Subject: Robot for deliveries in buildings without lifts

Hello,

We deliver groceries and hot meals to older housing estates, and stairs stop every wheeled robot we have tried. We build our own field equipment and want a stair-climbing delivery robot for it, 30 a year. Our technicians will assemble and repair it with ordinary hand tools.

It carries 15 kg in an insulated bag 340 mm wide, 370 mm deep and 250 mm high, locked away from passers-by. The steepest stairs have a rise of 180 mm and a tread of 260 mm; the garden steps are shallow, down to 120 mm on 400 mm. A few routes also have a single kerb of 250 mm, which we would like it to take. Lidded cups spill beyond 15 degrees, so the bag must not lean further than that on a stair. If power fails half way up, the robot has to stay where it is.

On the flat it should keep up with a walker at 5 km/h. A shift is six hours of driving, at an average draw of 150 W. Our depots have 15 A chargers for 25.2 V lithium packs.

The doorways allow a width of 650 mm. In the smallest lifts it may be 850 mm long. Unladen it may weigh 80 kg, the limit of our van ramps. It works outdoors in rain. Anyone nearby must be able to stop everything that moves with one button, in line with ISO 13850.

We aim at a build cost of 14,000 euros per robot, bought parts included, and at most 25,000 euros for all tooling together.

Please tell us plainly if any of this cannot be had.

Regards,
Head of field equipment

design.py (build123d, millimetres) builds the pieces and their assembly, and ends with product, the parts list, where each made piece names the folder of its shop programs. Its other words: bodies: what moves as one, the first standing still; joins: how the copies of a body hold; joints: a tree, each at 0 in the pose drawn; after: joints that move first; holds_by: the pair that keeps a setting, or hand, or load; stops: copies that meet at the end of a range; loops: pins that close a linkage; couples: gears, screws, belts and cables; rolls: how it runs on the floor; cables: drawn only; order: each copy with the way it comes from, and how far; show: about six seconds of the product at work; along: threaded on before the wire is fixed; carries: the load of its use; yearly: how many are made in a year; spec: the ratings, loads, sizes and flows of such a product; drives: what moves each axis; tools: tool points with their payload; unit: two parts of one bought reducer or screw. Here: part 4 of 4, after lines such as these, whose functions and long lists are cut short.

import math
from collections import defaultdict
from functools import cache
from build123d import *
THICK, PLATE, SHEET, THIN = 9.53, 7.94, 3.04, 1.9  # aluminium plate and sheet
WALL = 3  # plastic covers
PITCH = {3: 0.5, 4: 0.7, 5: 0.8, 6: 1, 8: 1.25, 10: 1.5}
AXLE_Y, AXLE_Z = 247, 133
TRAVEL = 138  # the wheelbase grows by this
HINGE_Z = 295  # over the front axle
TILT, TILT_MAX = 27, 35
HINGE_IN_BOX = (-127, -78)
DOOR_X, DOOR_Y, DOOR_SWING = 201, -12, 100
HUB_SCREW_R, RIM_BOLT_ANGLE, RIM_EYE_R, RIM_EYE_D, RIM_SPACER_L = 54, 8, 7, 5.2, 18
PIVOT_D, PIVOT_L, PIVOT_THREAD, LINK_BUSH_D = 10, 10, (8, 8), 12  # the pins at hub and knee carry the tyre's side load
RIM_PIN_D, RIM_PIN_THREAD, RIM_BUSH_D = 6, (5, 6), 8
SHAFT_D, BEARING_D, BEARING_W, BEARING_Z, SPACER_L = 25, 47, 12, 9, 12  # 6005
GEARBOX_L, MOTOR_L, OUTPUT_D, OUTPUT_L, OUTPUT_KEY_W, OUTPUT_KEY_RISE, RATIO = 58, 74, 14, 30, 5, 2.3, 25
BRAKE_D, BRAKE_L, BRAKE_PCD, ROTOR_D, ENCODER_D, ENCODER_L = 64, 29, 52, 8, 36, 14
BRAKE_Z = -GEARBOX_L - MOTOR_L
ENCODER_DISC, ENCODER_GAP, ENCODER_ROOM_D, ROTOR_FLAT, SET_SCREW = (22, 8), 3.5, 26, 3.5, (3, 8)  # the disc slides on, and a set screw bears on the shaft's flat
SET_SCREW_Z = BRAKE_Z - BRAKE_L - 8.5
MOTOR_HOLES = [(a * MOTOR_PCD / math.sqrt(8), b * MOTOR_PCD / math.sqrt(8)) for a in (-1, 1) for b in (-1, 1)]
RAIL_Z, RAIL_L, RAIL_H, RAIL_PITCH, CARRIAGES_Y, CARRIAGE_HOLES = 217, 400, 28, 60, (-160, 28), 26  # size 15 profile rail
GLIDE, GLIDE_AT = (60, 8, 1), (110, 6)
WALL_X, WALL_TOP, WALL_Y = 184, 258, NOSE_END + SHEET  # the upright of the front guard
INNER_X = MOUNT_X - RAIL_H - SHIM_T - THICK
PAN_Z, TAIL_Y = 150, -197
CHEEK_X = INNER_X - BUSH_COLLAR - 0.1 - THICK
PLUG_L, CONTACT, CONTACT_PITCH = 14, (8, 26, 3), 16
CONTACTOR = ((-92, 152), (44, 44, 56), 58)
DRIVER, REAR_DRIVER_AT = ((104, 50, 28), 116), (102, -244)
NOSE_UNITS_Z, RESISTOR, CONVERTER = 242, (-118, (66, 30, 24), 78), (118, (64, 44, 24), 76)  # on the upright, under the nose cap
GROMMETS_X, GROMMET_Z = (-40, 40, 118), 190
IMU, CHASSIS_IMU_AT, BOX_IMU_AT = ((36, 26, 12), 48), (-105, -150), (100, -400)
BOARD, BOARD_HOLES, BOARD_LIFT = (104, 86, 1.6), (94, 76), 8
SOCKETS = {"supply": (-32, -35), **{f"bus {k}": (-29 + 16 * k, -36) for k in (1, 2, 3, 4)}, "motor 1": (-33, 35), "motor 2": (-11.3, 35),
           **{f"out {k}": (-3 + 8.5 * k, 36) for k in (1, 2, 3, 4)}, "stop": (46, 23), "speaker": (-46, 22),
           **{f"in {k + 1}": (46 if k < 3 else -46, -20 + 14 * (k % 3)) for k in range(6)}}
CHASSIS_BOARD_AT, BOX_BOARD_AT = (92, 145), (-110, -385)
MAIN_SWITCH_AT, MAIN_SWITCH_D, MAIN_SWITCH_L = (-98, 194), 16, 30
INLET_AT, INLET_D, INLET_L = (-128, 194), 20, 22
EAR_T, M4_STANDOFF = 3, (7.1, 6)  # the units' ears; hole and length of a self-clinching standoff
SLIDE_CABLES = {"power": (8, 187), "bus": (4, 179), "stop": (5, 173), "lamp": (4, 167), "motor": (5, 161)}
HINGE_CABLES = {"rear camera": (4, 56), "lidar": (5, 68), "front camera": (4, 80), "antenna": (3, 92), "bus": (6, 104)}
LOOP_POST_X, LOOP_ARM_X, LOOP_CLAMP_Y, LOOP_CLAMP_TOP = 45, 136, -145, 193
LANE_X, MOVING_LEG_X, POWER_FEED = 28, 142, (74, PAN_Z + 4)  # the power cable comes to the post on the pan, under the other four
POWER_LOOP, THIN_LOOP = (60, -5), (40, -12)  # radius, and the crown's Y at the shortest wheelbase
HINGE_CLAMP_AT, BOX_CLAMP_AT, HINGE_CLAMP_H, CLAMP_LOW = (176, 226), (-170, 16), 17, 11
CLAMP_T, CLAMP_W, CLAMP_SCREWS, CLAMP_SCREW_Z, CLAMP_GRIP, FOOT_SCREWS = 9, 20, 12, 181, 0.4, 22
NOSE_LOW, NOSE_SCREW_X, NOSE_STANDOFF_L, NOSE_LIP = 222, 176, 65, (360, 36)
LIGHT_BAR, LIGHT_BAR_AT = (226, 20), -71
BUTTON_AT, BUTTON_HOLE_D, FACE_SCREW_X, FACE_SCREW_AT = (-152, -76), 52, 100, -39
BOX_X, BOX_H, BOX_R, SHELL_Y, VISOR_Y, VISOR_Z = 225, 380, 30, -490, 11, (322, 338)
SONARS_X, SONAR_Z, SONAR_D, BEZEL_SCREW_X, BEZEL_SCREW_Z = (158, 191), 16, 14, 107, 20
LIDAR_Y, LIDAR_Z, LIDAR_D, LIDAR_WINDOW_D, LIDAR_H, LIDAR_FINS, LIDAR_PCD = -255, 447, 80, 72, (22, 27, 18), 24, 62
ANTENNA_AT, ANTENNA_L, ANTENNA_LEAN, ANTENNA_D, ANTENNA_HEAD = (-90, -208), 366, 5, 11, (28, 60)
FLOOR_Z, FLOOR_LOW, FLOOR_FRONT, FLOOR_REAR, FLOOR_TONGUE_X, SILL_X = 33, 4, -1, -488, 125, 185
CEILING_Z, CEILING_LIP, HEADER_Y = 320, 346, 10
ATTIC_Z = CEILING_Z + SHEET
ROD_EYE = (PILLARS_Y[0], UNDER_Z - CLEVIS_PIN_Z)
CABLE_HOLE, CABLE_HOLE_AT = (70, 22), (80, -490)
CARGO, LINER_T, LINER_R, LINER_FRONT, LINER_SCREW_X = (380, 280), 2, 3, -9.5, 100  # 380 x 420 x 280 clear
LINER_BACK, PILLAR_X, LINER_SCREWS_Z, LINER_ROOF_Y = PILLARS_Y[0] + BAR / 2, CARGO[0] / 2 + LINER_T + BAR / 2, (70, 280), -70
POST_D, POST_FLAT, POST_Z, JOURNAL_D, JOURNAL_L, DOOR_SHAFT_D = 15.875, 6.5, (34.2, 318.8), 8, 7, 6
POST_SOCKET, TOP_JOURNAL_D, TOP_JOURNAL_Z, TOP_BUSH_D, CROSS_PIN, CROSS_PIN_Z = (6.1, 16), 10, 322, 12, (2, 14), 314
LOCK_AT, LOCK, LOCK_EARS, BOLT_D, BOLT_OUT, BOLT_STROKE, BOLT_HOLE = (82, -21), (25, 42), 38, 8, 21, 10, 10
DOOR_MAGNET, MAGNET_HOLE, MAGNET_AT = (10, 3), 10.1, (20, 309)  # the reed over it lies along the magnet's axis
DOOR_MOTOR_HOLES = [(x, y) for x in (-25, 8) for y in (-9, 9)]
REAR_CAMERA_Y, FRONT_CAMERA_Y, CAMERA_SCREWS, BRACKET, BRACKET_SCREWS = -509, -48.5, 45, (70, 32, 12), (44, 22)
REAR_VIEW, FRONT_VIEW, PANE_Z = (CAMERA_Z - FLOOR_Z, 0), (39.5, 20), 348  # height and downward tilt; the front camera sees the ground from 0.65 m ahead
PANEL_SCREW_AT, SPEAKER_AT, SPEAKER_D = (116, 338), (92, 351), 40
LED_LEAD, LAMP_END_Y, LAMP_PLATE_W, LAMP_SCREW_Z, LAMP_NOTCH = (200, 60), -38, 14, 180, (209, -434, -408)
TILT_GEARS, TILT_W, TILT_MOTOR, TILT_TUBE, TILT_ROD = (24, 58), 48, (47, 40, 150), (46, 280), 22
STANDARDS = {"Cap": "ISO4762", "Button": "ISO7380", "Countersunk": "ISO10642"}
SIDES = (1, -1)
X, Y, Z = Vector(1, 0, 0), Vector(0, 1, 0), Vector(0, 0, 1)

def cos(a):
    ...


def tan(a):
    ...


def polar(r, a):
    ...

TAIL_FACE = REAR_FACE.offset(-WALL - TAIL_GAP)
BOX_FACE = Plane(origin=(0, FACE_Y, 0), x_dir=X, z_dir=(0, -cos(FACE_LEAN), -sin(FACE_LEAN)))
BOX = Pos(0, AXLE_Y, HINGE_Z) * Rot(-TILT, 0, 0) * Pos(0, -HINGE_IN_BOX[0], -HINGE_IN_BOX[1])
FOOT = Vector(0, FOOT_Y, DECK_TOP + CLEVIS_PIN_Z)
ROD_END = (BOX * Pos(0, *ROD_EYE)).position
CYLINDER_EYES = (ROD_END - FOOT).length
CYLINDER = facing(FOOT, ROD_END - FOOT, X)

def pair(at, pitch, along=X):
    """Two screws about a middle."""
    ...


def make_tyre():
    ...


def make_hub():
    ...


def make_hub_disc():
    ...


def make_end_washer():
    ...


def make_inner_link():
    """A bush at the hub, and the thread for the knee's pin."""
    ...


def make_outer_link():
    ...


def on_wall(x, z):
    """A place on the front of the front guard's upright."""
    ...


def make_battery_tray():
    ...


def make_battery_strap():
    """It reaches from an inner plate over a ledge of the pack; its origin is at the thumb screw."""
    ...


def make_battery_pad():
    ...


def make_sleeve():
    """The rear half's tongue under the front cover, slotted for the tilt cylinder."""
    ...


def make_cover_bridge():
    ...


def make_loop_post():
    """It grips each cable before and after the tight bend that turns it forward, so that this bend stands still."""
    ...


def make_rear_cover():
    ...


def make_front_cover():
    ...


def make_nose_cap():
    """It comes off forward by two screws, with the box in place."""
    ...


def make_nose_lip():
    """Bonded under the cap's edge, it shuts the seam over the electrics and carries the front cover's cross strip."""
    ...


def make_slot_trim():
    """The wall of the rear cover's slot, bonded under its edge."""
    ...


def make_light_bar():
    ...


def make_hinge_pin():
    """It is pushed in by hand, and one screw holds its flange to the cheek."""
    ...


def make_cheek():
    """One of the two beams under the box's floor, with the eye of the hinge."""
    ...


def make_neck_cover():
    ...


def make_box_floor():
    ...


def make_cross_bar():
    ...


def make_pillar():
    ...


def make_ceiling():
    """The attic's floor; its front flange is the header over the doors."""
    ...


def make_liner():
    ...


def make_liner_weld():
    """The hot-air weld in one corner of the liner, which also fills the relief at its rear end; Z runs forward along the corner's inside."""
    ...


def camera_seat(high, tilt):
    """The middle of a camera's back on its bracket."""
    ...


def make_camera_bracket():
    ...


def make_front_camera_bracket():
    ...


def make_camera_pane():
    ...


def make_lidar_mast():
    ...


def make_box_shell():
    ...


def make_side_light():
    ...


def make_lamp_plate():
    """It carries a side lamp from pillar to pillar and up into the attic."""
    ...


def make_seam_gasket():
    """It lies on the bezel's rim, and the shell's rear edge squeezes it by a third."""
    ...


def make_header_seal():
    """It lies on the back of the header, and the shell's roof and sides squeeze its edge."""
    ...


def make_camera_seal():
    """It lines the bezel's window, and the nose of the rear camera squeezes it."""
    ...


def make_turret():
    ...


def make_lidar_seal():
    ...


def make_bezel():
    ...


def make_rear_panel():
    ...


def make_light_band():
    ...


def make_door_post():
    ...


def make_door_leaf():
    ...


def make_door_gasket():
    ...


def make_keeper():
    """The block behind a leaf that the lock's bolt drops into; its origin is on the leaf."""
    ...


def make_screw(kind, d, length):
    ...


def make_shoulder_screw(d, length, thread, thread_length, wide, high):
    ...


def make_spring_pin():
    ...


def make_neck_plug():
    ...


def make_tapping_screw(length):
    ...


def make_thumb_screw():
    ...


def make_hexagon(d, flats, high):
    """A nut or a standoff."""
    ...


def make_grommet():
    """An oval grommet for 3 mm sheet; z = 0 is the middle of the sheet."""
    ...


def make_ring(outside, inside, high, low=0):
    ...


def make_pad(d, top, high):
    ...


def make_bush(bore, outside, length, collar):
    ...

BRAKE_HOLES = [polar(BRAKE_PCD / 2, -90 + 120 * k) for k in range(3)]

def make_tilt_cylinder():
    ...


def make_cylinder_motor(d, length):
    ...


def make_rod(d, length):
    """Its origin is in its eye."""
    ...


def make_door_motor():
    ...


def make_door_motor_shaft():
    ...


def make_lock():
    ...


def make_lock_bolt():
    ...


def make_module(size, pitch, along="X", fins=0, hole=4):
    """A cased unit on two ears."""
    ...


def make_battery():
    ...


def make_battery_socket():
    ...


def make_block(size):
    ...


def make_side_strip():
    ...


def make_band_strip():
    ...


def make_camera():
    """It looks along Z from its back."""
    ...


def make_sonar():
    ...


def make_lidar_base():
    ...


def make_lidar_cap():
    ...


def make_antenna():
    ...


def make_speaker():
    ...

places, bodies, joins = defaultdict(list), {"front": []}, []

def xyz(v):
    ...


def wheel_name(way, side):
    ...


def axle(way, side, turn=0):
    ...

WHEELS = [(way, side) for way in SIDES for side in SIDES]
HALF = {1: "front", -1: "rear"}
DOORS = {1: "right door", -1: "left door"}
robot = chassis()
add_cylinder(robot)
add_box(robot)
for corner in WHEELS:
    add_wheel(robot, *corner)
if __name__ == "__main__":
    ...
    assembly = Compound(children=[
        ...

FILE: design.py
        *[at * make_module(*CONTACTOR[1:], "Y") for at in places["Contactor"]],  # Contactor
        *[at * make_module(*IMU) for at in places["Inertial sensor"]],  # Inertial sensor
        *[at * make_loop_post() for at in places["Loop post"]],  # Loop post
        *[at * make_tapping_screw(9.5) for at in places["Post screw"]],  # Post screw
        *[at * make_module(*DRIVER, "X", 12) for at in places["Wheel driver"]],  # Wheel driver
        *[at * make_module(*RESISTOR[1:], "X", 8) for at in places["Brake resistor"]],  # Brake resistor
        *[at * make_module(*CONVERTER[1:], "X", 8) for at in places["Converter"]],  # Converter
        *[at * make_battery_tray() for at in places["Battery tray"]],  # Battery tray
        *[at * make_pad(3, 3, 10) for at in places["Stud"]],  # Stud
        *[at * make_battery_socket() for at in places["Battery socket"]],  # Battery socket
        *[at * make_block(CONTACT) for at in places["Battery contact"]],  # Battery contact
        *[at * make_hexagon(3, 5.5, 2.4) for at in places["Socket nut"]],  # Socket nut
        *[at * make_battery() for at in places["Battery"]],  # Battery
        *[at * make_battery_strap() for at in places["Battery strap"]],  # Battery strap
        *[at * make_battery_pad() for at in places["Battery pad"]],  # Battery pad
        *[at * make_thumb_screw() for at in places["Thumb screw"]],  # Thumb screw
        *[at * make_cover_bridge() for at in places["Cover bridge"]],  # Cover bridge
        *[at * make_ring(M4_STANDOFF[0], 4, M4_STANDOFF[1]) for at in places["Driver standoff"]],  # Driver standoff
        *[at * make_sleeve() for at in places["Sleeve"]],  # Sleeve
        *[at * make_front_cover() for at in places["Front cover"]],  # Front cover
        *[at * make_block(GLIDE) for at in places["Glide pad"]],  # Glide pad
        *[at * make_nose_cap() for at in places["Nose cap"]],  # Nose cap
        *[at * make_nose_lip() for at in places["Nose lip"]],  # Nose lip
        *[at * make_rear_cover() for at in places["Rear cover"]],  # Rear cover
        *[at * make_slot_trim() for at in places["Slot trim"]],  # Slot trim
        *[at * make_light_bar() for at in places["Light bar"]],  # Light bar
        *[at * make_tilt_cylinder() for at in places["Tilt cylinder"]],  # Tilt cylinder
        *[at * make_cylinder_motor(TILT_MOTOR[1], TILT_MOTOR[2] - TILT_GEARS[1]) for at in places["Tilt motor"]],  # Tilt motor
        *[at * make_rod(TILT_ROD, 300) for at in places["Tilt rod"]],  # Tilt rod
        *[at * make_neck_cover() for at in places["Neck cover"]],  # Neck cover
        *[at * make_neck_plug() for at in places["Neck plug"]],  # Neck plug
        *[at * make_cheek() for at in places["Cheek"]],  # Cheek
        *[at * make_hinge_pin() for at in places["Hinge pin"]],  # Hinge pin
        *[at * make_box_floor() for at in places["Box floor"]],  # Box floor
        *[at * make_grommet() for at in places["Grommet"]],  # Grommet
        *[at * make_bush(JOURNAL_D + 0.03, 10, 5.5, 15) for at in places["Door bush"]],  # Door bush
        *[at * make_bush(TOP_JOURNAL_D + 0.03, TOP_BUSH_D, 4, 18) for at in places["Upper door bush"]],  # Upper door bush
        *[at * make_pillar() for at in places["Pillar"]],  # Pillar
        *[at * make_camera_bracket() for at in places["Camera bracket"]],  # Camera bracket
        *[at * make_front_camera_bracket() for at in places["Front camera bracket"]],  # Front camera bracket
        *[at * make_camera_pane() for at in places["Camera pane"]],  # Camera pane
        *[at * make_camera() for at in places["Depth camera"]],  # Depth camera
        *[at * make_cross_bar() for at in places["Cross bar"]],  # Cross bar
        *[at * make_liner() for at in places["Liner"]],  # Liner
        *[at * make_liner_weld() for at in places["Liner weld"]],  # Liner weld
        *[at * make_door_post() for at in places["Door post"]],  # Door post
        *[at * make_spring_pin() for at in places["Cross pin"]],  # Cross pin
        *[at * make_lamp_plate() for at in places["Lamp plate"]],  # Lamp plate
        *[at * make_side_strip() for at in places["Side lamp"]],  # Side lamp
        *[at * make_ceiling() for at in places["Ceiling"]],  # Ceiling
        *[at * make_ring(22, BOLT_D, 4) for at in places["Lock washer"]],  # Lock washer
        *[at * make_ring(M4_STANDOFF[0], 4, M4_STANDOFF[1]) for at in places["Liner standoff"]],  # Liner standoff
        *[at * make_speaker() for at in places["Loudspeaker"]],  # Loudspeaker
        *[at * make_block((23, 14, 6)) for at in places["Door sensor"]],  # Door sensor
        *[at * make_door_motor() for at in places["Door motor"]],  # Door motor
        *[at * make_door_motor_shaft() for at in places["Door motor shaft"]],  # Door motor shaft
        *[at * make_lidar_mast() for at in places["Lidar mast"]],  # Lidar mast
        *[at * make_lidar_base() for at in places["Lidar"]],  # Lidar
        *[at * make_pad(LIDAR_WINDOW_D + 4, LIDAR_WINDOW_D, LIDAR_H[1]) for at in places["Lidar window"]],  # Lidar window
        *[at * make_lidar_cap() for at in places["Lidar cap"]],  # Lidar cap
        *[at * make_door_leaf() for at in places["Door leaf"]],  # Door leaf
        *[at * make_pad(DOOR_MAGNET[0], *DOOR_MAGNET) for at in places["Magnet"]],  # Magnet
        *[at * make_door_gasket() for at in places["Door gasket"]],  # Door gasket
        *[at * make_keeper() for at in places["Keeper"]],  # Keeper
        *[at * make_lock() for at in places["Lock"]],  # Lock
        *[at * make_lock_bolt() for at in places["Lock bolt"]],  # Lock bolt
        *[at * make_bezel() for at in places["Bezel"]],  # Bezel
        *[at * make_seam_gasket() for at in places["Seam gasket"]],  # Seam gasket
        *[at * make_header_seal() for at in places["Header seal"]],  # Header seal
        *[at * make_camera_seal() for at in places["Camera seal"]],  # Camera seal
        *[at * make_sonar() for at in places["Ultrasonic sensor"]],  # Ultrasonic sensor
        *[at * make_band_strip() for at in places["Band lamp"]],  # Band lamp
        *[at * make_light_band() for at in places["Light band"]],  # Light band
        *[at * make_rear_panel() for at in places["Rear panel"]],  # Rear panel
        *[at * make_tapping_screw(13) for at in places["Panel screw"]],  # Panel screw
        *[at * make_box_shell() for at in places["Box shell"]],  # Box shell
        *[at * make_side_light() for at in places["Side light"]],  # Side light
        *[at * make_turret() for at in places["Turret"]],  # Turret
        *[at * make_lidar_seal() for at in places["Lidar seal"]],  # Lidar seal
        *[at * make_antenna() for at in places["Antenna"]],  # Antenna
        *[at * make_hexagon(12, 18, 6) for at in places["Antenna nut"]],  # Antenna nut
        *[at * make_hub() for at in places["Hub"]],  # Hub
        *[at * make_tyre() for at in places["Tyre"]],  # Tyre
        *[at * make_screw("Button", 5, 40) for at in places["Rim bolt"]],  # Rim bolt
        *[at * make_hexagon(5, 8, RIM_SPACER_L) for at in places["Rim spacer"]],  # Rim spacer
        *[at * make_outer_link() for at in places["Outer link"]],  # Outer link
        *[at * make_inner_link() for at in places["Inner link"]],  # Inner link
        *[at * make_bush(PIVOT_D + 0.03, LINK_BUSH_D, PIVOT_L - 0.1, 18) for at in places["Link bush"]],  # Link bush
        *[at * make_shoulder_screw(PIVOT_D, PIVOT_L, *PIVOT_THREAD, 14, 7) for at in places["Link pin"]],  # Link pin
        *[at * make_bush(RIM_PIN_D + 0.03, RIM_BUSH_D, PIVOT_L - 0.1, 12) for at in places["Rim bush"]],  # Rim bush
        *[at * make_shoulder_screw(RIM_PIN_D, PIVOT_L, *RIM_PIN_THREAD, 10, 4.5) for at in places["Rim pin"]],  # Rim pin
        *[at * make_end_washer() for at in places["End washer"]],  # End washer
        *[at * make_hub_disc() for at in places["Hub disc"]],  # Hub disc
        *[at * make_screw("Button", 3, 6) for at in places["Button screw M3x6"]],  # Button screw M3x6
        *[at * make_screw("Button", 3, 8) for at in places["Button screw M3x8"]],  # Button screw M3x8
        *[at * make_screw("Button", 4, 8) for at in places["Button screw M4x8"]],  # Button screw M4x8
        *[at * make_screw("Button", 4, 10) for at in places["Button screw M4x10"]],  # Button screw M4x10
        *[at * make_screw("Button", 4, 12) for at in places["Button screw M4x12"]],  # Button screw M4x12
        *[at * make_screw("Button", 4, 16) for at in places["Button screw M4x16"]],  # Button screw M4x16
        *[at * make_screw("Button", 5, 12) for at in places["Button screw M5x12"]],  # Button screw M5x12
        *[at * make_screw("Cap", 3, 35) for at in places["Cap screw M3x35"]],  # Cap screw M3x35
        *[at * make_screw("Cap", 4, 14) for at in places["Cap screw M4x14"]],  # Cap screw M4x14
        *[at * make_screw("Cap", 4, 16) for at in places["Cap screw M4x16"]],  # Cap screw M4x16
        *[at * make_screw("Cap", 5, 16) for at in places["Cap screw M5x16"]],  # Cap screw M5x16
        *[at * make_screw("Cap", 5, 20) for at in places["Cap screw M5x20"]],  # Cap screw M5x20
        *[at * make_screw("Cap", 5, 25) for at in places["Cap screw M5x25"]],  # Cap screw M5x25
        *[at * make_screw("Cap", 5, 35) for at in places["Cap screw M5x35"]],  # Cap screw M5x35
        *[at * make_screw("Countersunk", 4, 12) for at in places["Countersunk screw M4x12"]],  # Countersunk screw M4x12
        *[at * make_screw("Countersunk", 4, 14) for at in places["Countersunk screw M4x14"]],  # Countersunk screw M4x14
        *[at * make_screw("Countersunk", 5, 20) for at in places["Countersunk screw M5x20"]],  # Countersunk screw M5x20
        *[at * make_screw("Countersunk", 6, 45) for at in places["Countersunk screw M6x45"]],  # Countersunk screw M6x45
        *[at * make_screw("Countersunk", 10, 25) for at in places["Countersunk screw M10x25"]],  # Countersunk screw M10x25
    ])


def made(name, material, finish, **more):
    return {name: {"folder": name.lower().replace(" ", "_"), "material": material, "finish": finish, **more}}


def bought(sold_as, *parts):
    """Each part: its name, material, finish, grams and threads."""
    return {name: {"bought": sold_as, "material": material, "finish": finish, "grams": grams, **({"threads": threads} if threads else {})}
            for name, material, finish, grams, *threads in parts}


def thread(d, start, deep, at=(0, 0), male=False, pitch=None):
    return {"male": male, "d": d, "pitch": pitch or PITCH[d], "from": xyz((*tuple(at)[:2], start)), "to": xyz((*tuple(at)[:2], start + deep))}


def point(frame, *at):
    return xyz((frame * Pos(*at)).position)


PLATE_ALLOY, SHEET_ALLOY, BLACK, WHITE = "aluminium 6061-T6", "aluminium 5052-H32", "black anodise", "white paint"
SPRING_STEEL = ("spring steel", "blackened spring steel")
GEARMOTOR = f"brushless motor with planetary gearbox {RATIO}:1, 24 V 250 W 3000 rpm, 0.8 N m, Hall sensors, frame 60, IP65"

pieces = {}
for name in ("Hub", "Hub disc", "Inner link", "Outer link", "Bearing housing", "Wheel plate", "Right side plate", "Left side plate", "Inner plate", "Bulkhead", "Front deck",
             "Rear deck", "Cheek", "Clevis", "Stop block"):
    pieces |= made(name, PLATE_ALLOY, BLACK)
for name in ("Front guard", "Rear guard", "Belly pan", "Battery tray", "Battery strap", "Cover bridge", "Tail bracket", "Sleeve"):
    pieces |= made(name, SHEET_ALLOY, BLACK)
for name in ("Bearing spacer", "Cross bar", "Pillar", "Lidar mast", "Door post", "Keeper"):
    pieces |= made(name, PLATE_ALLOY, "aluminium")
for name in ("Box floor", "Camera bracket", "Front camera bracket", "Lamp plate"):
    pieces |= made(name, SHEET_ALLOY, "aluminium")
for name in ("Rear cover", "Front cover", "Nose cap", "Neck cover", "Bezel", "Box shell", "Rear panel"):
    pieces |= made(name, "ABS", WHITE)
for name in ("Door gasket", "Lidar seal", "Battery pad", "Case seal", "Seam gasket", "Header seal", "Camera seal"):
    pieces |= made(name, "foam", "black foam")
for name in ("Loop post", "Loop arm", "Hinge clamp", "Board case"):
    pieces |= made(name, "PETG", "black plastic")
for entry in (
    made("Ceiling", SHEET_ALLOY, WHITE),
    made("Door leaf", SHEET_ALLOY, WHITE),
    made("Tyre", "rubber NR", "black rubber"),
    made("Wheel shaft", "steel C45", "zinc steel"),
    made("End washer", "stainless steel 303", "stainless steel"),
    made("Hinge pin", "stainless steel 303", "stainless steel"),
    made("Carriage shim", "stainless steel 304", "stainless steel"),
    made("Liner", "PP", "grey plastic"),
    made("Case lid", "ABS", "black plastic"),
    made("Nose lip", "ABS", "white plastic"),
    made("Slot trim", "PETG", "white plastic"),
    made("Turret", "ASA", WHITE),
    made("Light bar", "acrylic", "#dce6ff plastic"),
    made("Side light", "acrylic", "#dce6ff plastic"),
    made("Light band", "acrylic", "#ff9a9a plastic"),
    made("Camera pane", "acrylic", "clear"),
    made("Drive board", "FR4", "green"),
    bought(GEARMOTOR, ("Gearbox", "steel", "steel", 1050, *[thread(5, 0, -11, at) for at in MOTOR_HOLES]), ("Gearbox output", "steel", "steel", 150),
           ("Wheel motor", "steel", "black paint", 1150, *[thread(3, BRAKE_Z, 8, at) for at in BRAKE_HOLES]), ("Motor rotor", "steel", "steel", 330)),
    bought("enclosed spring-applied holding brake 3 N m for a motor of frame 60, IP65, 24 V 10 W, 64 across, keyed bore 8", ("Brake", "mild steel S235", "zinc steel", 455),
           ("Brake disc", "steel hub, aluminium disc with linings", "black linings", 30)),
    bought("magnetic encoder 36, bore 8, 5 V, 1024 steps, IP65", ("Encoder", "PBT-GF30", "black plastic", 22),
           ("Encoder disc", "steel", "steel", 18,
            {"male": False, "d": SET_SCREW[0], "pitch": PITCH[SET_SCREW[0]], "from": [0, ENCODER_DISC[0] / 2, SET_SCREW_Z], "to": [0, ROTOR_D / 2, SET_SCREW_Z]})),
    bought("bore circlip DIN 472 47 x 1.75, groove 49.5 x 1.85", ("Bore circlip", *SPRING_STEEL, 6.5)),
    bought("shaft circlip DIN 471 25 x 1.2, groove 23.9 x 1.3", ("Shaft circlip", *SPRING_STEEL, 1.8)),
    bought("rotary shaft seal 30 x 47 x 7, type AS, nbr", ("Shaft seal", "rubber", "black rubber", 15.8)),
    bought("parallel key DIN6885 A 8 x 7 x 20, steel C45", ("Key", "steel C45", "steel", 8)),
    bought("shoulder screw 10 x 10, M8 x 8, stainless", ("Link pin", "stainless steel 303", "stainless steel", 17, thread(PIVOT_THREAD[0], 0, -PIVOT_THREAD[1], male=True))),
    bought("flanged plain bush 10 x 12 x 10, flange 18, plastic", ("Link bush", "filled pa6 with solid lubricant", "dark grey plastic", 0.7)),
    bought("shoulder screw 6 x 10, M5 x 6, stainless", ("Rim pin", "stainless steel 303", "stainless steel", 5.6, thread(RIM_PIN_THREAD[0], 0, -RIM_PIN_THREAD[1], male=True))),
    bought("flanged plain bush 6 x 8 x 10, flange 12, plastic", ("Rim bush", "filled pa6 with solid lubricant", "dark grey plastic", 0.4)),
    bought("hexagon spacer M5 x 18, tapped through, stainless", ("Rim spacer", "stainless steel 303", "stainless steel", 5.4, thread(5, 0, 11.5), thread(5, RIM_SPACER_L, -6.5))),
    bought("slotted spring pin ISO 8752 2 x 14, heavy duty, 2.82 kN", ("Cross pin", *SPRING_STEEL, 0.2)),
    bought("shoulder screw 10 x 30, M8, ISO 7379, 12.9", ("Clevis pin", "alloy steel 12.9", "steel", 33, thread(8, 0, -13, male=True))),
    bought("knurled thumb screw M5 x 12 with a nylon locking patch, low, head 20 x 4", ("Thumb screw", "stainless steel 303", "stainless steel", 11, thread(5, 0, -12, male=True))),
    bought("hexagon spacer M4 x 20, tapped through, brass", ("Cover standoff", "brass", "brass", 5.6, thread(4, 0, 10), thread(4, 20, -10))),
    bought("hexagon spacer M4 x 65, tapped at both ends, brass", ("Nose standoff", "brass", "brass", 21, thread(4, 0, 10), thread(4, NOSE_STANDOFF_L, -10))),
    bought("self-adhesive glide pad 60 x 8 x 1, nylon", ("Glide pad", "pa6", "white plastic", 0.5)),
    bought("hole plug 6 mm, domed head 8.5, panel to 3", ("Neck plug", "pa6", "grey plastic", 0.2)),
    bought("PP welding rod 3 mm, laid with hot air", ("Liner weld", "PP", "grey plastic", 2)),
    bought("self-adhesive rubber washer 4.5 x 12 x 3, EPDM", ("Cover washer", "rubber", "black rubber", 0.4)),
    bought("flanged plain bush 16 x 18 x 12, flange 24, plastic", ("Hinge bush", "filled pa6 with solid lubricant", "dark grey plastic", 1.2)),
    bought("flanged plain bush 8 x 10 x 5.5, flange 15, plastic", ("Door bush", "filled pa6 with solid lubricant", "dark grey plastic", 0.4)),
    bought("flanged plain bush 10 x 12 x 4, flange 18, plastic", ("Upper door bush", "filled pa6 with solid lubricant", "dark grey plastic", 0.4)),
    bought("profile rail and carriage 15, standard, 400 long, 11.4 kN, chrome-plated against rust, with wipers", ("Rail", "bearing steel", "ground steel", 580),
           ("Carriage", "bearing steel", "ground steel", 180, *[thread(4, RAIL_H, -5, (a * CARRIAGE_HOLES / 2, b * CARRIAGE_HOLES / 2)) for a in SIDES for b in SIDES])),
    bought("electric linear actuator 24 V 45 W, 1000 N at 14 mm/s, 20 mm/s unloaded, stroke 150, IP65, self-locking, with settable end switches and Hall counter",
           ("Slide cylinder", "aluminium and zinc", "aluminium", 620), ("Slide motor", "steel", "black paint", 300), ("Slide rod", "stainless steel", "chrome", 420)),
    bought("electric linear actuator 24 V 70 W, 1500 N at 14 mm/s, 20 mm/s unloaded, stroke 60, IP65, self-locking, with settable end switches and Hall counter",
           ("Tilt cylinder", "aluminium", "aluminium", 1450), ("Tilt motor", "steel", "black paint", 620), ("Tilt rod", "stainless steel", "chrome", 560)),
    bought("self-locking worm gear motor 24 V 4 W, 10 rpm, 1 N m, with a slip clutch of 2.5 N m in its output, shaft 6 with cross hole, and Hall counter",
           ("Door motor", "zinc alloy", "zinc alloy", 147, *[thread(3, 0, -5, at) for at in DOOR_MOTOR_HOLES]),
           ("Door motor shaft", "steel", "steel", 8.6)),
    bought("locking solenoid 24 V 6 W on a flange, 25 across, bolt 8, stroke 10, 5 N, shot by its spring", ("Lock", "steel", "zinc steel", 125), ("Lock bolt", "stainless steel", "stainless steel", 18)),
    bought("self-adhesive foam washer 8 x 22 x 4", ("Lock washer", "foam", "black foam", 0.1)),
    bought("oval rubber grommet for a slot 70 x 22 in 3 mm sheet, EPDM", ("Grommet", "rubber", "black rubber", 6)),
    bought("latching push switch 16 mm, IP67, 36 V 2 A", ("Main switch", "stainless steel", "stainless steel", 16, thread(MAIN_SWITCH_D, 0, -18, male=True, pitch=1)),
           ("Main switch button", "stainless steel", "stainless steel", 3), ("Main switch nut", "brass", "nickel", 3, thread(MAIN_SWITCH_D, 0, 3.5, pitch=1))),
    bought("panel socket M20 for a charger, 2 x 20 A, IP68, with screw cap",
           ("Charge socket", "pa6", "black plastic", 14, thread(INLET_D, 0, -14, male=True, pitch=1), thread(INLET_D, 2, 9, male=True, pitch=1)),
           ("Charge socket cap", "pa6", "black plastic", 3, thread(INLET_D, 3, 8, pitch=1)), ("Charge socket nut", "pa6", "black plastic", 1, thread(INLET_D, 0, 4, pitch=1))),
    bought("lithium-ion battery pack in a hard case, IP65, 7S8P, 25.2 V 40 Ah, 100 A, 160 A for 5 s, with protection board, thermistor and switch input",
           ("Battery", "PC-ABS V0", "dark grey plastic", 5400)),
    bought("blind-mate battery socket, 2 x 120 A and 4 signal pins, IP67 when mated", ("Battery socket", "PBT-GF30", "black plastic", 25), ("Battery contact", "copper", "silver", 5)),
    bought("sealed fuse block 32 V with minus bar, IP67: main fuse 125 A, bolt-down fuses 50 and 50 A, blade fuses 20, 15 and 10 A", ("Fuse block", "PBT-GF30", "black plastic", 180)),
    bought("sealed two-pole DC contactor 150 A with precharge, coil 24 V 6 W", ("Contactor", "PBT-GF30", "black plastic", 330)),
    bought("potted two-channel brushless motor driver 24 V, 2 x 15 A, 2 x 50 A for 2 s in every 3, supply limited to 70 A, CAN, enable input, two brake outputs with their own feed, brake chopper",
           ("Wheel driver", "aluminium", BLACK, 280)),
    bought("brake resistor 4.7 ohm 100 W in an aluminium case", ("Brake resistor", "aluminium", "aluminium", 110)),
    bought("DC converter 24 V to 12 V 8 A, potted", ("Converter", "aluminium", "aluminium", 160)),
    bought("fanless navigation computer 12 V 40 W, IP67, with CAN, Ethernet, USB and LTE modem", ("Computer", "aluminium", BLACK, 850)),
    bought("inertial sensor 9 to 30 V 0.3 W, CAN, IP67", ("Inertial sensor", "aluminium", "red paint", 25)),
    bought("emergency stop button 22 mm, 40 mm head, twist release, 2 NC in a sealed block with a moulded lead, IP65 front and back", ("Stop button", "pa6", "black plastic", 14, thread(22, -0.5, -12.5, male=True, pitch=1.5)),
           ("Stop button head", "pa6", "red plastic", 14), ("Stop button nut", "pa6", "grey plastic", 4, thread(22, -2, -6, pitch=1.5)), ("Stop button contacts", "pa6", "grey plastic", 28)),
    bought("3D lidar, 32 beams, 12 V 14 W, Ethernet", ("Lidar", "aluminium", "aluminium", 230, *[thread(4, 0, 8, polar(LIDAR_PCD / 2, 45 + 90 * k)) for k in range(4)]),
           ("Lidar window", "PC", "black plastic", 130), ("Lidar cap", "aluminium", "aluminium", 90)),
    bought("stereo depth camera, field 87 x 58 degrees, USB 5 V 3 W", ("Depth camera", "aluminium", "black paint", 105, *[thread(3, 0, 6, at) for at in pair((0, 0), CAMERA_SCREWS)])),
    bought("waterproof ultrasonic sensor 14 mm, 5 V 0.1 W", ("Ultrasonic sensor", "PBT-GF30", "black plastic", 12)),
    bought("LTE rod antenna on a sprung foot, with M12 stud and gasket", ("Antenna", "ASA", "white plastic", 130, thread(12, 0, -12, male=True, pitch=1.75))),
    bought("waterproof loudspeaker 40 mm, 8 ohm, 1 W", ("Loudspeaker", "zinc steel", "black", 11)),
    bought("reed door sensor 24 V 0.1 A, self-adhesive", ("Door sensor", "ABS", "white plastic", 4)),
    bought("LED bar 24 V 3 W, blue-white, 220 long, self-adhesive", ("Tail lamp", "aluminium", "white plastic", 35)),
    bought("side-bending LED strip 24 V 4 W, blue-white, self-adhesive", ("Side lamp", "silicone", "white silicone", 15)),
    bought("side-bending LED strip 24 V 8 W, red, self-adhesive", ("Band lamp", "silicone", "red silicone", 30)),
):
    pieces |= entry
pieces["Rim bolt"] = {"bought": "ISO7380 M5x40", "finish": "stainless steel"}
pieces |= {name: {"bought": part} for name, part in {
    "Bearing inner ring": "BEARING 6005", "Bearing outer ring": "BEARING 6005", "Dowel": "ISO2338 6x16", "Rail pin": "ISO2338 3x10", "Encoder set screw": "ISO4026 M3x8",
    "Panel screw": "TAPPING 2.9x13", "Clamp screw": "TAPPING 2.9x16", "Post screw": "TAPPING 2.9x9.5", "Clinch nut": "CLINCH M4",
    "Standoff": "STANDOFF M3x8", "Liner standoff": "STANDOFF M4x6", "Driver standoff": "STANDOFF M4x6", "Stud": "STUD M3x10",
    "Socket nut": "ISO4032 M3", "Magnet": "MAGNET 10x3", "Cover pad": "FOOT 9x3", "Antenna nut": "ISO4035 M12"}.items()}
pieces |= {name: {"bought": f"{STANDARDS[name.split()[0]]} {name.split()[-1]}", "finish": "stainless steel"} for name in places if name.split()[0] in STANDARDS}

WHEEL_NAMES = [wheel_name(*corner) for corner in WHEELS]
BOX_UP = xyz(BOX.z_axis.direction)


def eye_to_eye(tilt):
    return (Pos(0, AXLE_Y, HINGE_Z) * Rot(-tilt, 0, 0) * Pos(0, ROD_EYE[0] - HINGE_IN_BOX[0], ROD_EYE[1] - HINGE_IN_BOX[1])).position - FOOT


STROKE = [int(10 * (eye_to_eye(tilt).length - CYLINDER_EYES)) / 10 for tilt in (0, TILT_MAX)]
SWING = [int(10 * (eye_to_eye(TILT).get_angle(Y) - eye_to_eye(tilt).get_angle(Y))) / 10 for tilt in (0, TILT_MAX)]

BEND = 3.3  # cable bends with no radius of their own, in diameters
NOSE_CABLE_Y, DRIVER_LOW, CONVERTER_LOW = 306, NOSE_UNITS_Z - DRIVER[0][1] / 2, NOSE_UNITS_Z - CONVERTER[1][1] / 2

def cable(d, *runs, finish="black rubber"):
    """Each run is a body and the corners that are tied to it, those of the box in its own axes; a corner's fourth number is its radius."""
    corners = [(body, (BOX * Pos(x, y, z)).position if body == "box" else Vector(x, y, z)) for body, *points in runs for x, y, z, *_ in points]
    radii = [(*p, BEND * d)[3] for _, *points in runs for p in points]
    ways = [(b - a).normalized() for (_, a), (_, b) in zip(corners, corners[1:])]
    through = [(*corners[0], ways[0])]
    for (body, at), r, u, v in zip(corners[1:], radii[1:], ways, ways[1:]):
        half = u.get_angle(v) / 2
        bow = [(at - u * r * tan(half), u), (at + (v - u).normalized() * (r / cos(half) - r), u + v), (at + v * r * tan(half), v)] if half > 1 else [(at, u)]
        through += [(body, p, way) for p, way in bow if p != through[-1][1]]
    through.append((*corners[-1], ways[-1]))
    return {"d": d, "finish": finish, "through": [[body, xyz(at), xyz(way.normalized())] for body, at, way in through]}


def chassis_plug(socket, high):
    """Up from a socket of the chassis' board."""
    at = Vector(CHASSIS_BOARD_AT) + Vector(SOCKETS[socket])
    return [at + Z * (PAN_Z - SHEET + BOARD_LIFT + BOARD[2]), at + Z * high]


def box_plug(socket, high):
    """Down into a socket of the box's board."""
    at = Vector(BOX_BOARD_AT) + Vector(SOCKETS[socket])
    return [at + Z * high, at + Z * (CEILING_Z + BOARD_LIFT + BOARD[2])]


def over_slide(name, start, end):
    """The cables to the rear half run back beside the actuator, turn forward at the loop post, and roll in half circles under the battery to the loop arm."""
    (d, z), (radius, crown) = SLIDE_CABLES[name], POWER_LOOP if name == "power" else THIN_LOOP
    x, level = POWER_FEED if name == "power" else (LANE_X, z)
    fixed, back = MOVING_LEG_X - 2 * radius, LOOP_CLAMP_Y - CLAMP_T / 2 - BEND * d
    return cable(d, ("front", *start, (x, back, level), (fixed, back, z), (fixed, crown, z, radius), (MOVING_LEG_X, crown, z, radius)),
                 ("rear", (MOVING_LEG_X, LOOP_CLAMP_Y, z), (MOVING_LEG_X, LOOP_CLAMP_Y - 22, z), *end))


def over_hinge(name, start, end):
    """The cables to the box pass from comb to comb close by the hinge's axis, then under the floor and up behind the liner."""
    (d, x), (y, z), (box_y, box_z) = HINGE_CABLES[name], HINGE_CLAMP_AT, BOX_CLAMP_AT
    shifted = x + CHEEK_X - INNER_X
    return cable(d, ("front", *start, (x, y - 22, z), (x, y + 36, z)),
                 ("box", (shifted, HINGE_IN_BOX[0], box_z), (shifted, box_y - 30, box_z), (x, box_y - 200, box_z), (x, CABLE_HOLE_AT[1], box_z), *end))


def to_nose(d, start, x, top):
    """Forward through a grommet of the upright, and up into a unit under the nose cap."""
    return cable(d, ("front", *start, (x, NOSE_CABLE_Y, GROMMET_Z), (x, NOSE_CABLE_Y, top)))


def from_bezel(socket, x, y, high, start):
    return cable(3, ("box", start, (x, y, Vector(start).Z), (x, y, high), *box_plug(socket, high)))


def tail(x, y, z):
    return TAIL_FACE.from_local_coords((x, y, z))


def face(x, y, z):
    return BOX_FACE.from_local_coords((x, y, z))


# Supply rails, and what hangs on them
#   Battery, 25.2 V (29.4 when full), 100 A, 160 A for 5 s: socket, two 16 mm2 silicone cores, main fuse 125 A in the fuse block. The rated load is 74 A,
#     the peak 152 A for two seconds. The main switch under the nose works the pack's switch input through two of the socket's signal pins.
#   Charge socket, beside the main switch: 2 x 2.5 mm2 and a 20 A fuse to the battery's rail. A 15 A charger fills the pack in three hours, and
#     runs the boards, brakes and actuators of a robot whose pack is flat or tripped. To change the pack, the box is raised, the wheelbase drawn
#     out and the sleeve unscrewed.
#   Drive rail, behind the contactor: 2 x 6 mm2 and a 50 A fuse to each wheel driver. A driver feeds two motors (15 A each, 50 A for
#     two seconds, with its supply limited to 70 A; phases and Hall sensors in one cable) and their encoders (5 V); the front one also the brake resistor.
#   Board rail, 10 A fuse: chassis board. Its bridges drive the wheelbase (motor 1, 1.9 A) and tilt (motor 2, 2.9 A) actuators, whose Hall counters share
#     their cables; out 1 is the contactor's coil, out 2 the tail lamp. Bus 1 to 3 go to computer and drivers, bus 4, with 3 A, to the box.
#     The outputs are pulsed down to 24 V.
#   Stop rail, 3 A fuse, then both contacts of the button in series; it is the fifth core of each bus cable. It feeds the contactor's coil, the stop
#     relays of both boards, the locks, and at each driver the enable input and the brakes (0.4 A each). Open, it takes the supply from all ten drives,
#     and the brakes close whatever the drivers do.
#   Box board: bridges for the two door motors (0.65 A stalled), out 1 both locks (0.5 A), out 2 and 4 the side lamps, out 3 the red band, in 1, 2, 4
#     and 5 the ultrasonic sensors (5 V), in 3 and 6 the door sensors, an amplifier for the loudspeaker, bus 1 the box's inertial sensor.
#     Both boards are the same piece, so each has spare sockets.
#   12 V, 8 A, from the converter behind a 15 A fuse: computer, and through it lidar (Ethernet and 12 V), cameras (USB), antenna and the chassis' inertial sensor.
# Rain that enters by the deck's slot meets only sealed units and the board's case, and drains through the pan. The box's roof seams, camera window, turret and cargo room are sealed.
cables = [
    *[cable(7, ("front", (x, -50, 180.5), (x, 34, 180.5)), finish=finish) for x, finish in ((-113, "red rubber"), (-97, "black rubber"))],
    *[cable(7, ("front", (x, 86, 172), (x, 130, 172)), finish=finish) for x, finish in ((-102, "red rubber"), (-82, "black rubber"))],
    to_nose(8, [(-84, 174, 196), (-84, 240, GROMMET_Z)], -45, DRIVER_LOW),
    over_slide("power", [(-70, 140, 199), (LANE_X, 150, 211), *[(x, y, POWER_FEED[1]) for x, y in ((LANE_X, 150), (LANE_X, -90), (POWER_FEED[0], -128))]],
               [(136, -185, 196), (130, -240, 205), (130, -240, 246)]),
    cable(4, ("front", (-DRIVER[0][0] / 2, NOSE_CABLE_Y, 232), (RESISTOR[0] + RESISTOR[1][0] / 2, NOSE_CABLE_Y, 232))),
    cable(7, ("front", (INLET_AT[0], WALL_Y - INLET_L, INLET_AT[1]), (INLET_AT[0], 225, INLET_AT[1]), (-128, 170, 210), (-128, 72, 210), (-128, 72, 184))),
    cable(5, ("front", (-60, 60, 184), (-60, 60, 222), (20, 100, 222), *chassis_plug("supply", 222)[::-1])),
    to_nose(5, [(-112, 76, 184), (-112, 76, 214), (-112, 236, 214), (-80, 268, 208), (70, 268, 208), (104, 268, GROMMET_Z)], 104, CONVERTER_LOW),
    to_nose(5, [(119, 86, 195), (119, 215, 195), (132, 255, GROMMET_Z)], 132, CONVERTER_LOW),
    cable(4, ("front", *chassis_plug("out 1", 211), (50, 150, 211), (-34, 126, 212), (-44, 164, 208), (-70, 160, 190))),
    cable(4, ("front", *chassis_plug("bus 1", 202), (80, 86, 202))),
    to_nose(4, [*chassis_plug("bus 2", 202), (89, 160, 202), (89, 205, 202), (84, 240, GROMMET_Z)], 45, DRIVER_LOW),
    cable(4, ("front", (-105, -137, 156), (-70, -20, 156), (-40, 4, 156), (-40, 4, 216), (60, 30, 226), (60, 30, 206))),
    over_slide("bus", [*chassis_plug("bus 3", 214), (LANE_X, 100, 214), (LANE_X, 100, 179)], [(118, -176, 179), (114, -200, 193), (112, -228, 193), (112, -228, 246)]),
    over_slide("stop", [*chassis_plug("stop", 210), (LANE_X, 109, 210), (LANE_X, 109, 173)], [(106, -174, 173), (98, -198, 204), (-152, -198, 214), tail(*BUTTON_AT, -47)]),
    over_slide("lamp", [*chassis_plug("out 2", 206), (LANE_X, 117, 206), (LANE_X, 117, 167)], [(96, -170, 167), (74, -188, 172), (70, -204, 194), (0, -222, 216), tail(0, LIGHT_BAR_AT, -22), tail(0, LIGHT_BAR_AT, 0)]),
    over_slide("motor", [*chassis_plug("motor 1", 205), (LANE_X, 125, 205), (LANE_X, 125, 161)], [(98, -168, 161), (62, -190, 161), (50, -190, 195), (-48, -190, 195), (-48, -157, 180)]),
    cable(5, ("front", *chassis_plug("motor 2", 205), (72, 232, 205)), ("cylinder", point(CYLINDER, 62, 30, 41), point(CYLINDER, TILT_W / 2, 30, 41))),
    *[to_nose(d, [(s * x, 252, top), (s * x, 252, GROMMET_Z)], s * end, DRIVER_LOW) for s in SIDES for d, x, top, end in ((7, 64, 163, 32), (3, 42, 164.6, 21), (4, 18, 150.3, 13))],
    *[cable(d, ("rear", (-x, y, top), (-x, y, z), (50, y, z))) for d, x, y, top, z in ((7, 64, -250, 163, 266), (3, 42, -250, 164.9, 259), (4, 18, -247, 151, 254))],
    cable(7, ("rear", (64, -250, 163), (64, -250, 246))),
    cable(3, ("rear", (42, -250, 164.9), (42, -250, 190), (80, -234, 225), (80, -234, 246))),
    cable(4, ("rear", (18, -247, 151), (18, -247, 200), (56, -228, 228), (56, -228, 246))),
    over_hinge("bus", chassis_plug("bus 4", 228), [(104, CABLE_HOLE_AT[1], 364), (-80, -460, 364), *box_plug("supply", 364)]),
    over_hinge("lidar", [(68, 80, 206), (68, 80, 244)], [(68, CABLE_HOLE_AT[1], 355), (0, -340, 355), (0, LIDAR_Y, 355), (0, LIDAR_Y, LIDAR_Z)]),
    over_hinge("rear camera", [(56, 80, 206), (56, 80, 244)], [(56, CABLE_HOLE_AT[1], 65), (48, REAR_CAMERA_Y, 65)]),
    over_hinge("front camera", [(80, 80, 206), (80, 80, 244)], [(80, CABLE_HOLE_AT[1], 335), (56, -450, 328), (56, -130, 333), (46, -75, 364), point(Pos(0, FRONT_CAMERA_Y, ATTIC_Z) * camera_seat(*FRONT_VIEW), 46, 0, 0)]),
    over_hinge("antenna", [(92, 80, 206), (92, 80, 244)], [(92, CABLE_HOLE_AT[1], 342), (40, -200, 342), (*ANTENNA_AT, 342), (*ANTENNA_AT, BOX_H - 12)]),
    cable(4, ("box", (82, -400, 329), (20, -440, 345), *box_plug("bus 1", 356))),
    cable(3, ("box", (SPEAKER_AT[0], 1.5, SPEAKER_AT[1]), (104, -20, SPEAKER_AT[1]), (104, -120, SPEAKER_AT[1]), (-150, -140, 358), *box_plug("speaker", 358))),
    *[cable(4, ("box", (s * 136.1, DOOR_Y, 335.5), (s * 116, DOOR_Y, 335.5), (s * 116, -290, 335.5), *box_plug(socket, 346))) for s, socket in ((1, "motor 2"), (-1, "motor 1"))],
    *[cable(3, ("box", (s * MAGNET_AT[0], -19.5, 326), (s * MAGNET_AT[0], -33, 326), (s * 47, -33, 326), (s * 47, -300, 326), *box_plug(socket, 364))) for s, socket in ((1, "in 3"), (-1, "in 6"))],
    *[cable(3, ("box", (s * LOCK_AT[0], LOCK_AT[1] - LOCK[0] / 2, 362), (s * LOCK_AT[0], -290, 370), *box_plug("out 1", 370))) for s in SIDES],
    cable(3, ("front", point(on_wall(*MAIN_SWITCH_AT), 0, 0, -MAIN_SWITCH_L), (MAIN_SWITCH_AT[0], 235, MAIN_SWITCH_AT[1]), (-100, 195, 222), (-120, 14, 222), (-121, 14, 176), (-121, -55, 176))),
    *[from_bezel(socket, x, -499, high, face(x, SONAR_Z, -WALL - 20)) for socket, x, high in (("in 1", 158, 350), ("in 2", 191, 358), ("in 4", -158, 350), ("in 5", -191, 358))],
    *[cable(3, ("box", (s * 214.2, -422.6, 345.9), (s * 214.2, -424.6, 362), *box_plug(socket, 366))) for s, socket in ((1, "out 2"), (-1, "out 4"))],
    from_bezel("out 3", LED_LEAD[0], -515, 370, face(*LED_LEAD, 0)),
]

product = {
    "name": "Stair-climbing delivery robot",
    "yearly": 30,
    "pieces": pieces,
    "bodies": bodies,
    "joins": joins,
    "joints": [
        {"name": "wheelbase", "type": "slide", "on": "front", "moves": "rear", "at": [0, 0, RAIL_Z], "axis": [0, -1, 0], "range": [0, TRAVEL]},
        {"name": "pitch", "type": "hinge", "on": "front", "moves": "box", "at": [0, AXLE_Y, HINGE_Z], "axis": [-1, 0, 0], "range": [-TILT, TILT_MAX - TILT]},
        {"name": "cylinder swing", "type": "hinge", "on": "front", "moves": "cylinder", "at": xyz(FOOT), "axis": [-1, 0, 0], "range": SWING},
        {"name": "stroke", "type": "slide", "on": "cylinder", "moves": "rod", "at": point(CYLINDER, 0, 0, TILT_TUBE[1]), "axis": xyz(CYLINDER.z_axis.direction), "range": STROKE},
        *[{"name": name + part, "type": "hinge", "on": HALF[way], "moves": name + part, "at": point(axle(way, side), 0, 0, z), "axis": [-1, 0, 0]}
          for name, (way, side) in zip(WHEEL_NAMES, WHEELS) for part, z in (("", BEARING_Z + BEARING_W), (" rotor", -GEARBOX_L))],
        *[{"name": door, "type": "hinge", "on": "box", "moves": door, "at": point(BOX, s * DOOR_X, DOOR_Y, FLOOR_Z), "axis": xyz(Vector(BOX_UP) * -s), "range": [0, DOOR_SWING],
           "after": {door + " lock": BOLT_STROKE}} for s, door in DOORS.items()],
        *[{"name": door + " lock", "type": "slide", "on": "box", "moves": door + " lock", "at": point(BOX, s * LOCK_AT[0], LOCK_AT[1], ATTIC_Z), "axis": BOX_UP, "range": [0, BOLT_STROKE]}
          for s, door in DOORS.items()],
        {"name": "main switch", "type": "slide", "on": "front", "moves": "main switch", "at": point(on_wall(*MAIN_SWITCH_AT), 0, 0, 0), "axis": [0, -1, 0], "range": [0, 2.5],
         "holds_by": ["Main switch button-1", "Main switch-1"]},
        {"name": "stop button", "type": "slide", "on": "rear", "moves": "stop button", "at": point(TAIL_FACE.location, *BUTTON_AT, 10), "axis": xyz(-TAIL_FACE.z_dir), "range": [0, 5],
         "holds_by": ["Stop button head-1", "Stop button-1"]},
    ],
    "stops": [{"joint": "wheelbase", "at": at, "between": ["Stop block-1", "Inner plate-1"]} for at in (0, TRAVEL)]
    + [{"joint": "stop button", "at": 5, "between": ["Stop button head-1", "Stop button-1"]}, {"joint": "main switch", "at": 2.5, "between": ["Main switch button-1", "Main switch-1"]}]
    + [{"joint": door + " lock", "at": at, "between": [f"Lock bolt-{k}", f"Lock-{k}"]} for k, door in enumerate(DOORS.values(), 1) for at in (0, BOLT_STROKE)],
    "loops": [{"between": ["rod", "box"], "at": xyz(ROD_END), "axis": [1, 0, 0]}],
    "couples": [{"follows": name + " rotor", "drive": name, "ratio": RATIO, "between": [f"Motor rotor-{k}", f"Gearbox output-{k}"], "unit": True} for k, name in enumerate(WHEEL_NAMES, 1)],
    "rolls": {"along": [0, 1, 0], "wheels": [[name, f"Tyre-{k}"] for k, name in enumerate(WHEEL_NAMES, 1)]},
    # Only the wheels have brakes: the two actuators and the door motors hold by a self-locking screw or worm
    # On stairs the wheels run at 0.1 m/s: a riser of 180 pitches the chassis 21 degrees in 2.5 s, and the laden box follows at 11 degrees a second or more
    "drives": [
        *[{"joint": name, "by": [f"Wheel motor-{k}", f"Motor rotor-{k}"], "rated": 18, "peak": 60, "speed": 720, "brake": True} for k, name in enumerate(WHEEL_NAMES, 1)],
        {"joint": "wheelbase", "by": ["Slide cylinder-1", "Slide rod-1"], "rated": 1000, "peak": 1200, "speed": 20, "brake": True},
        {"joint": "stroke", "by": ["Tilt cylinder-1", "Tilt rod-1"], "rated": 1500, "peak": 1800, "speed": 20, "brake": True},
        *[{"joint": door, "by": [f"Door motor-{k}", f"Door motor shaft-{k}"], "rated": 1, "peak": 2, "speed": 48, "brake": True} for k, door in enumerate(DOORS.values(), 1)],
        *[{"joint": door + " lock", "by": [f"Lock-{k}", f"Lock bolt-{k}"], "rated": 5, "peak": 5, "speed": 100} for k, door in enumerate(DOORS.values(), 1)],
    ],
    "tools": [{"on": "Liner-1", "at": point(BOX, 0, (LINER_BACK + LINER_FRONT) / 2, FLOOR_Z + CARGO[1] / 2), "payload_kg": 15}],
    "carries": [{"on": ["Box floor-1"], "newtons": 150}],
    "cables": cables,
    "order": robot.steps,
    "show": [
        {"light": True, "seconds": 0.3},
        {"move": {"roll": 350, "wheelbase": TRAVEL, "stroke": STROKE[1]}, "seconds": 1.7},
        {"move": {"roll": 700, "wheelbase": 0, "stroke": STROKE[0]}, "seconds": 2},
        {"move": {door + " lock": BOLT_STROKE for door in DOORS.values()}, "seconds": 0.2},
        {"move": {door: DOOR_SWING for door in DOORS.values()}, "seconds": 1.1},
        {"move": {door: 0 for door in DOORS.values()}, "seconds": 1},
        {"move": {door + " lock": 0 for door in DOORS.values()}, "seconds": 0.2},
    ],
    "spec": {"size": [562, None, None], "grams": 71000, "volts": 25.2, "watts": 150, "run_hours": 6},
}
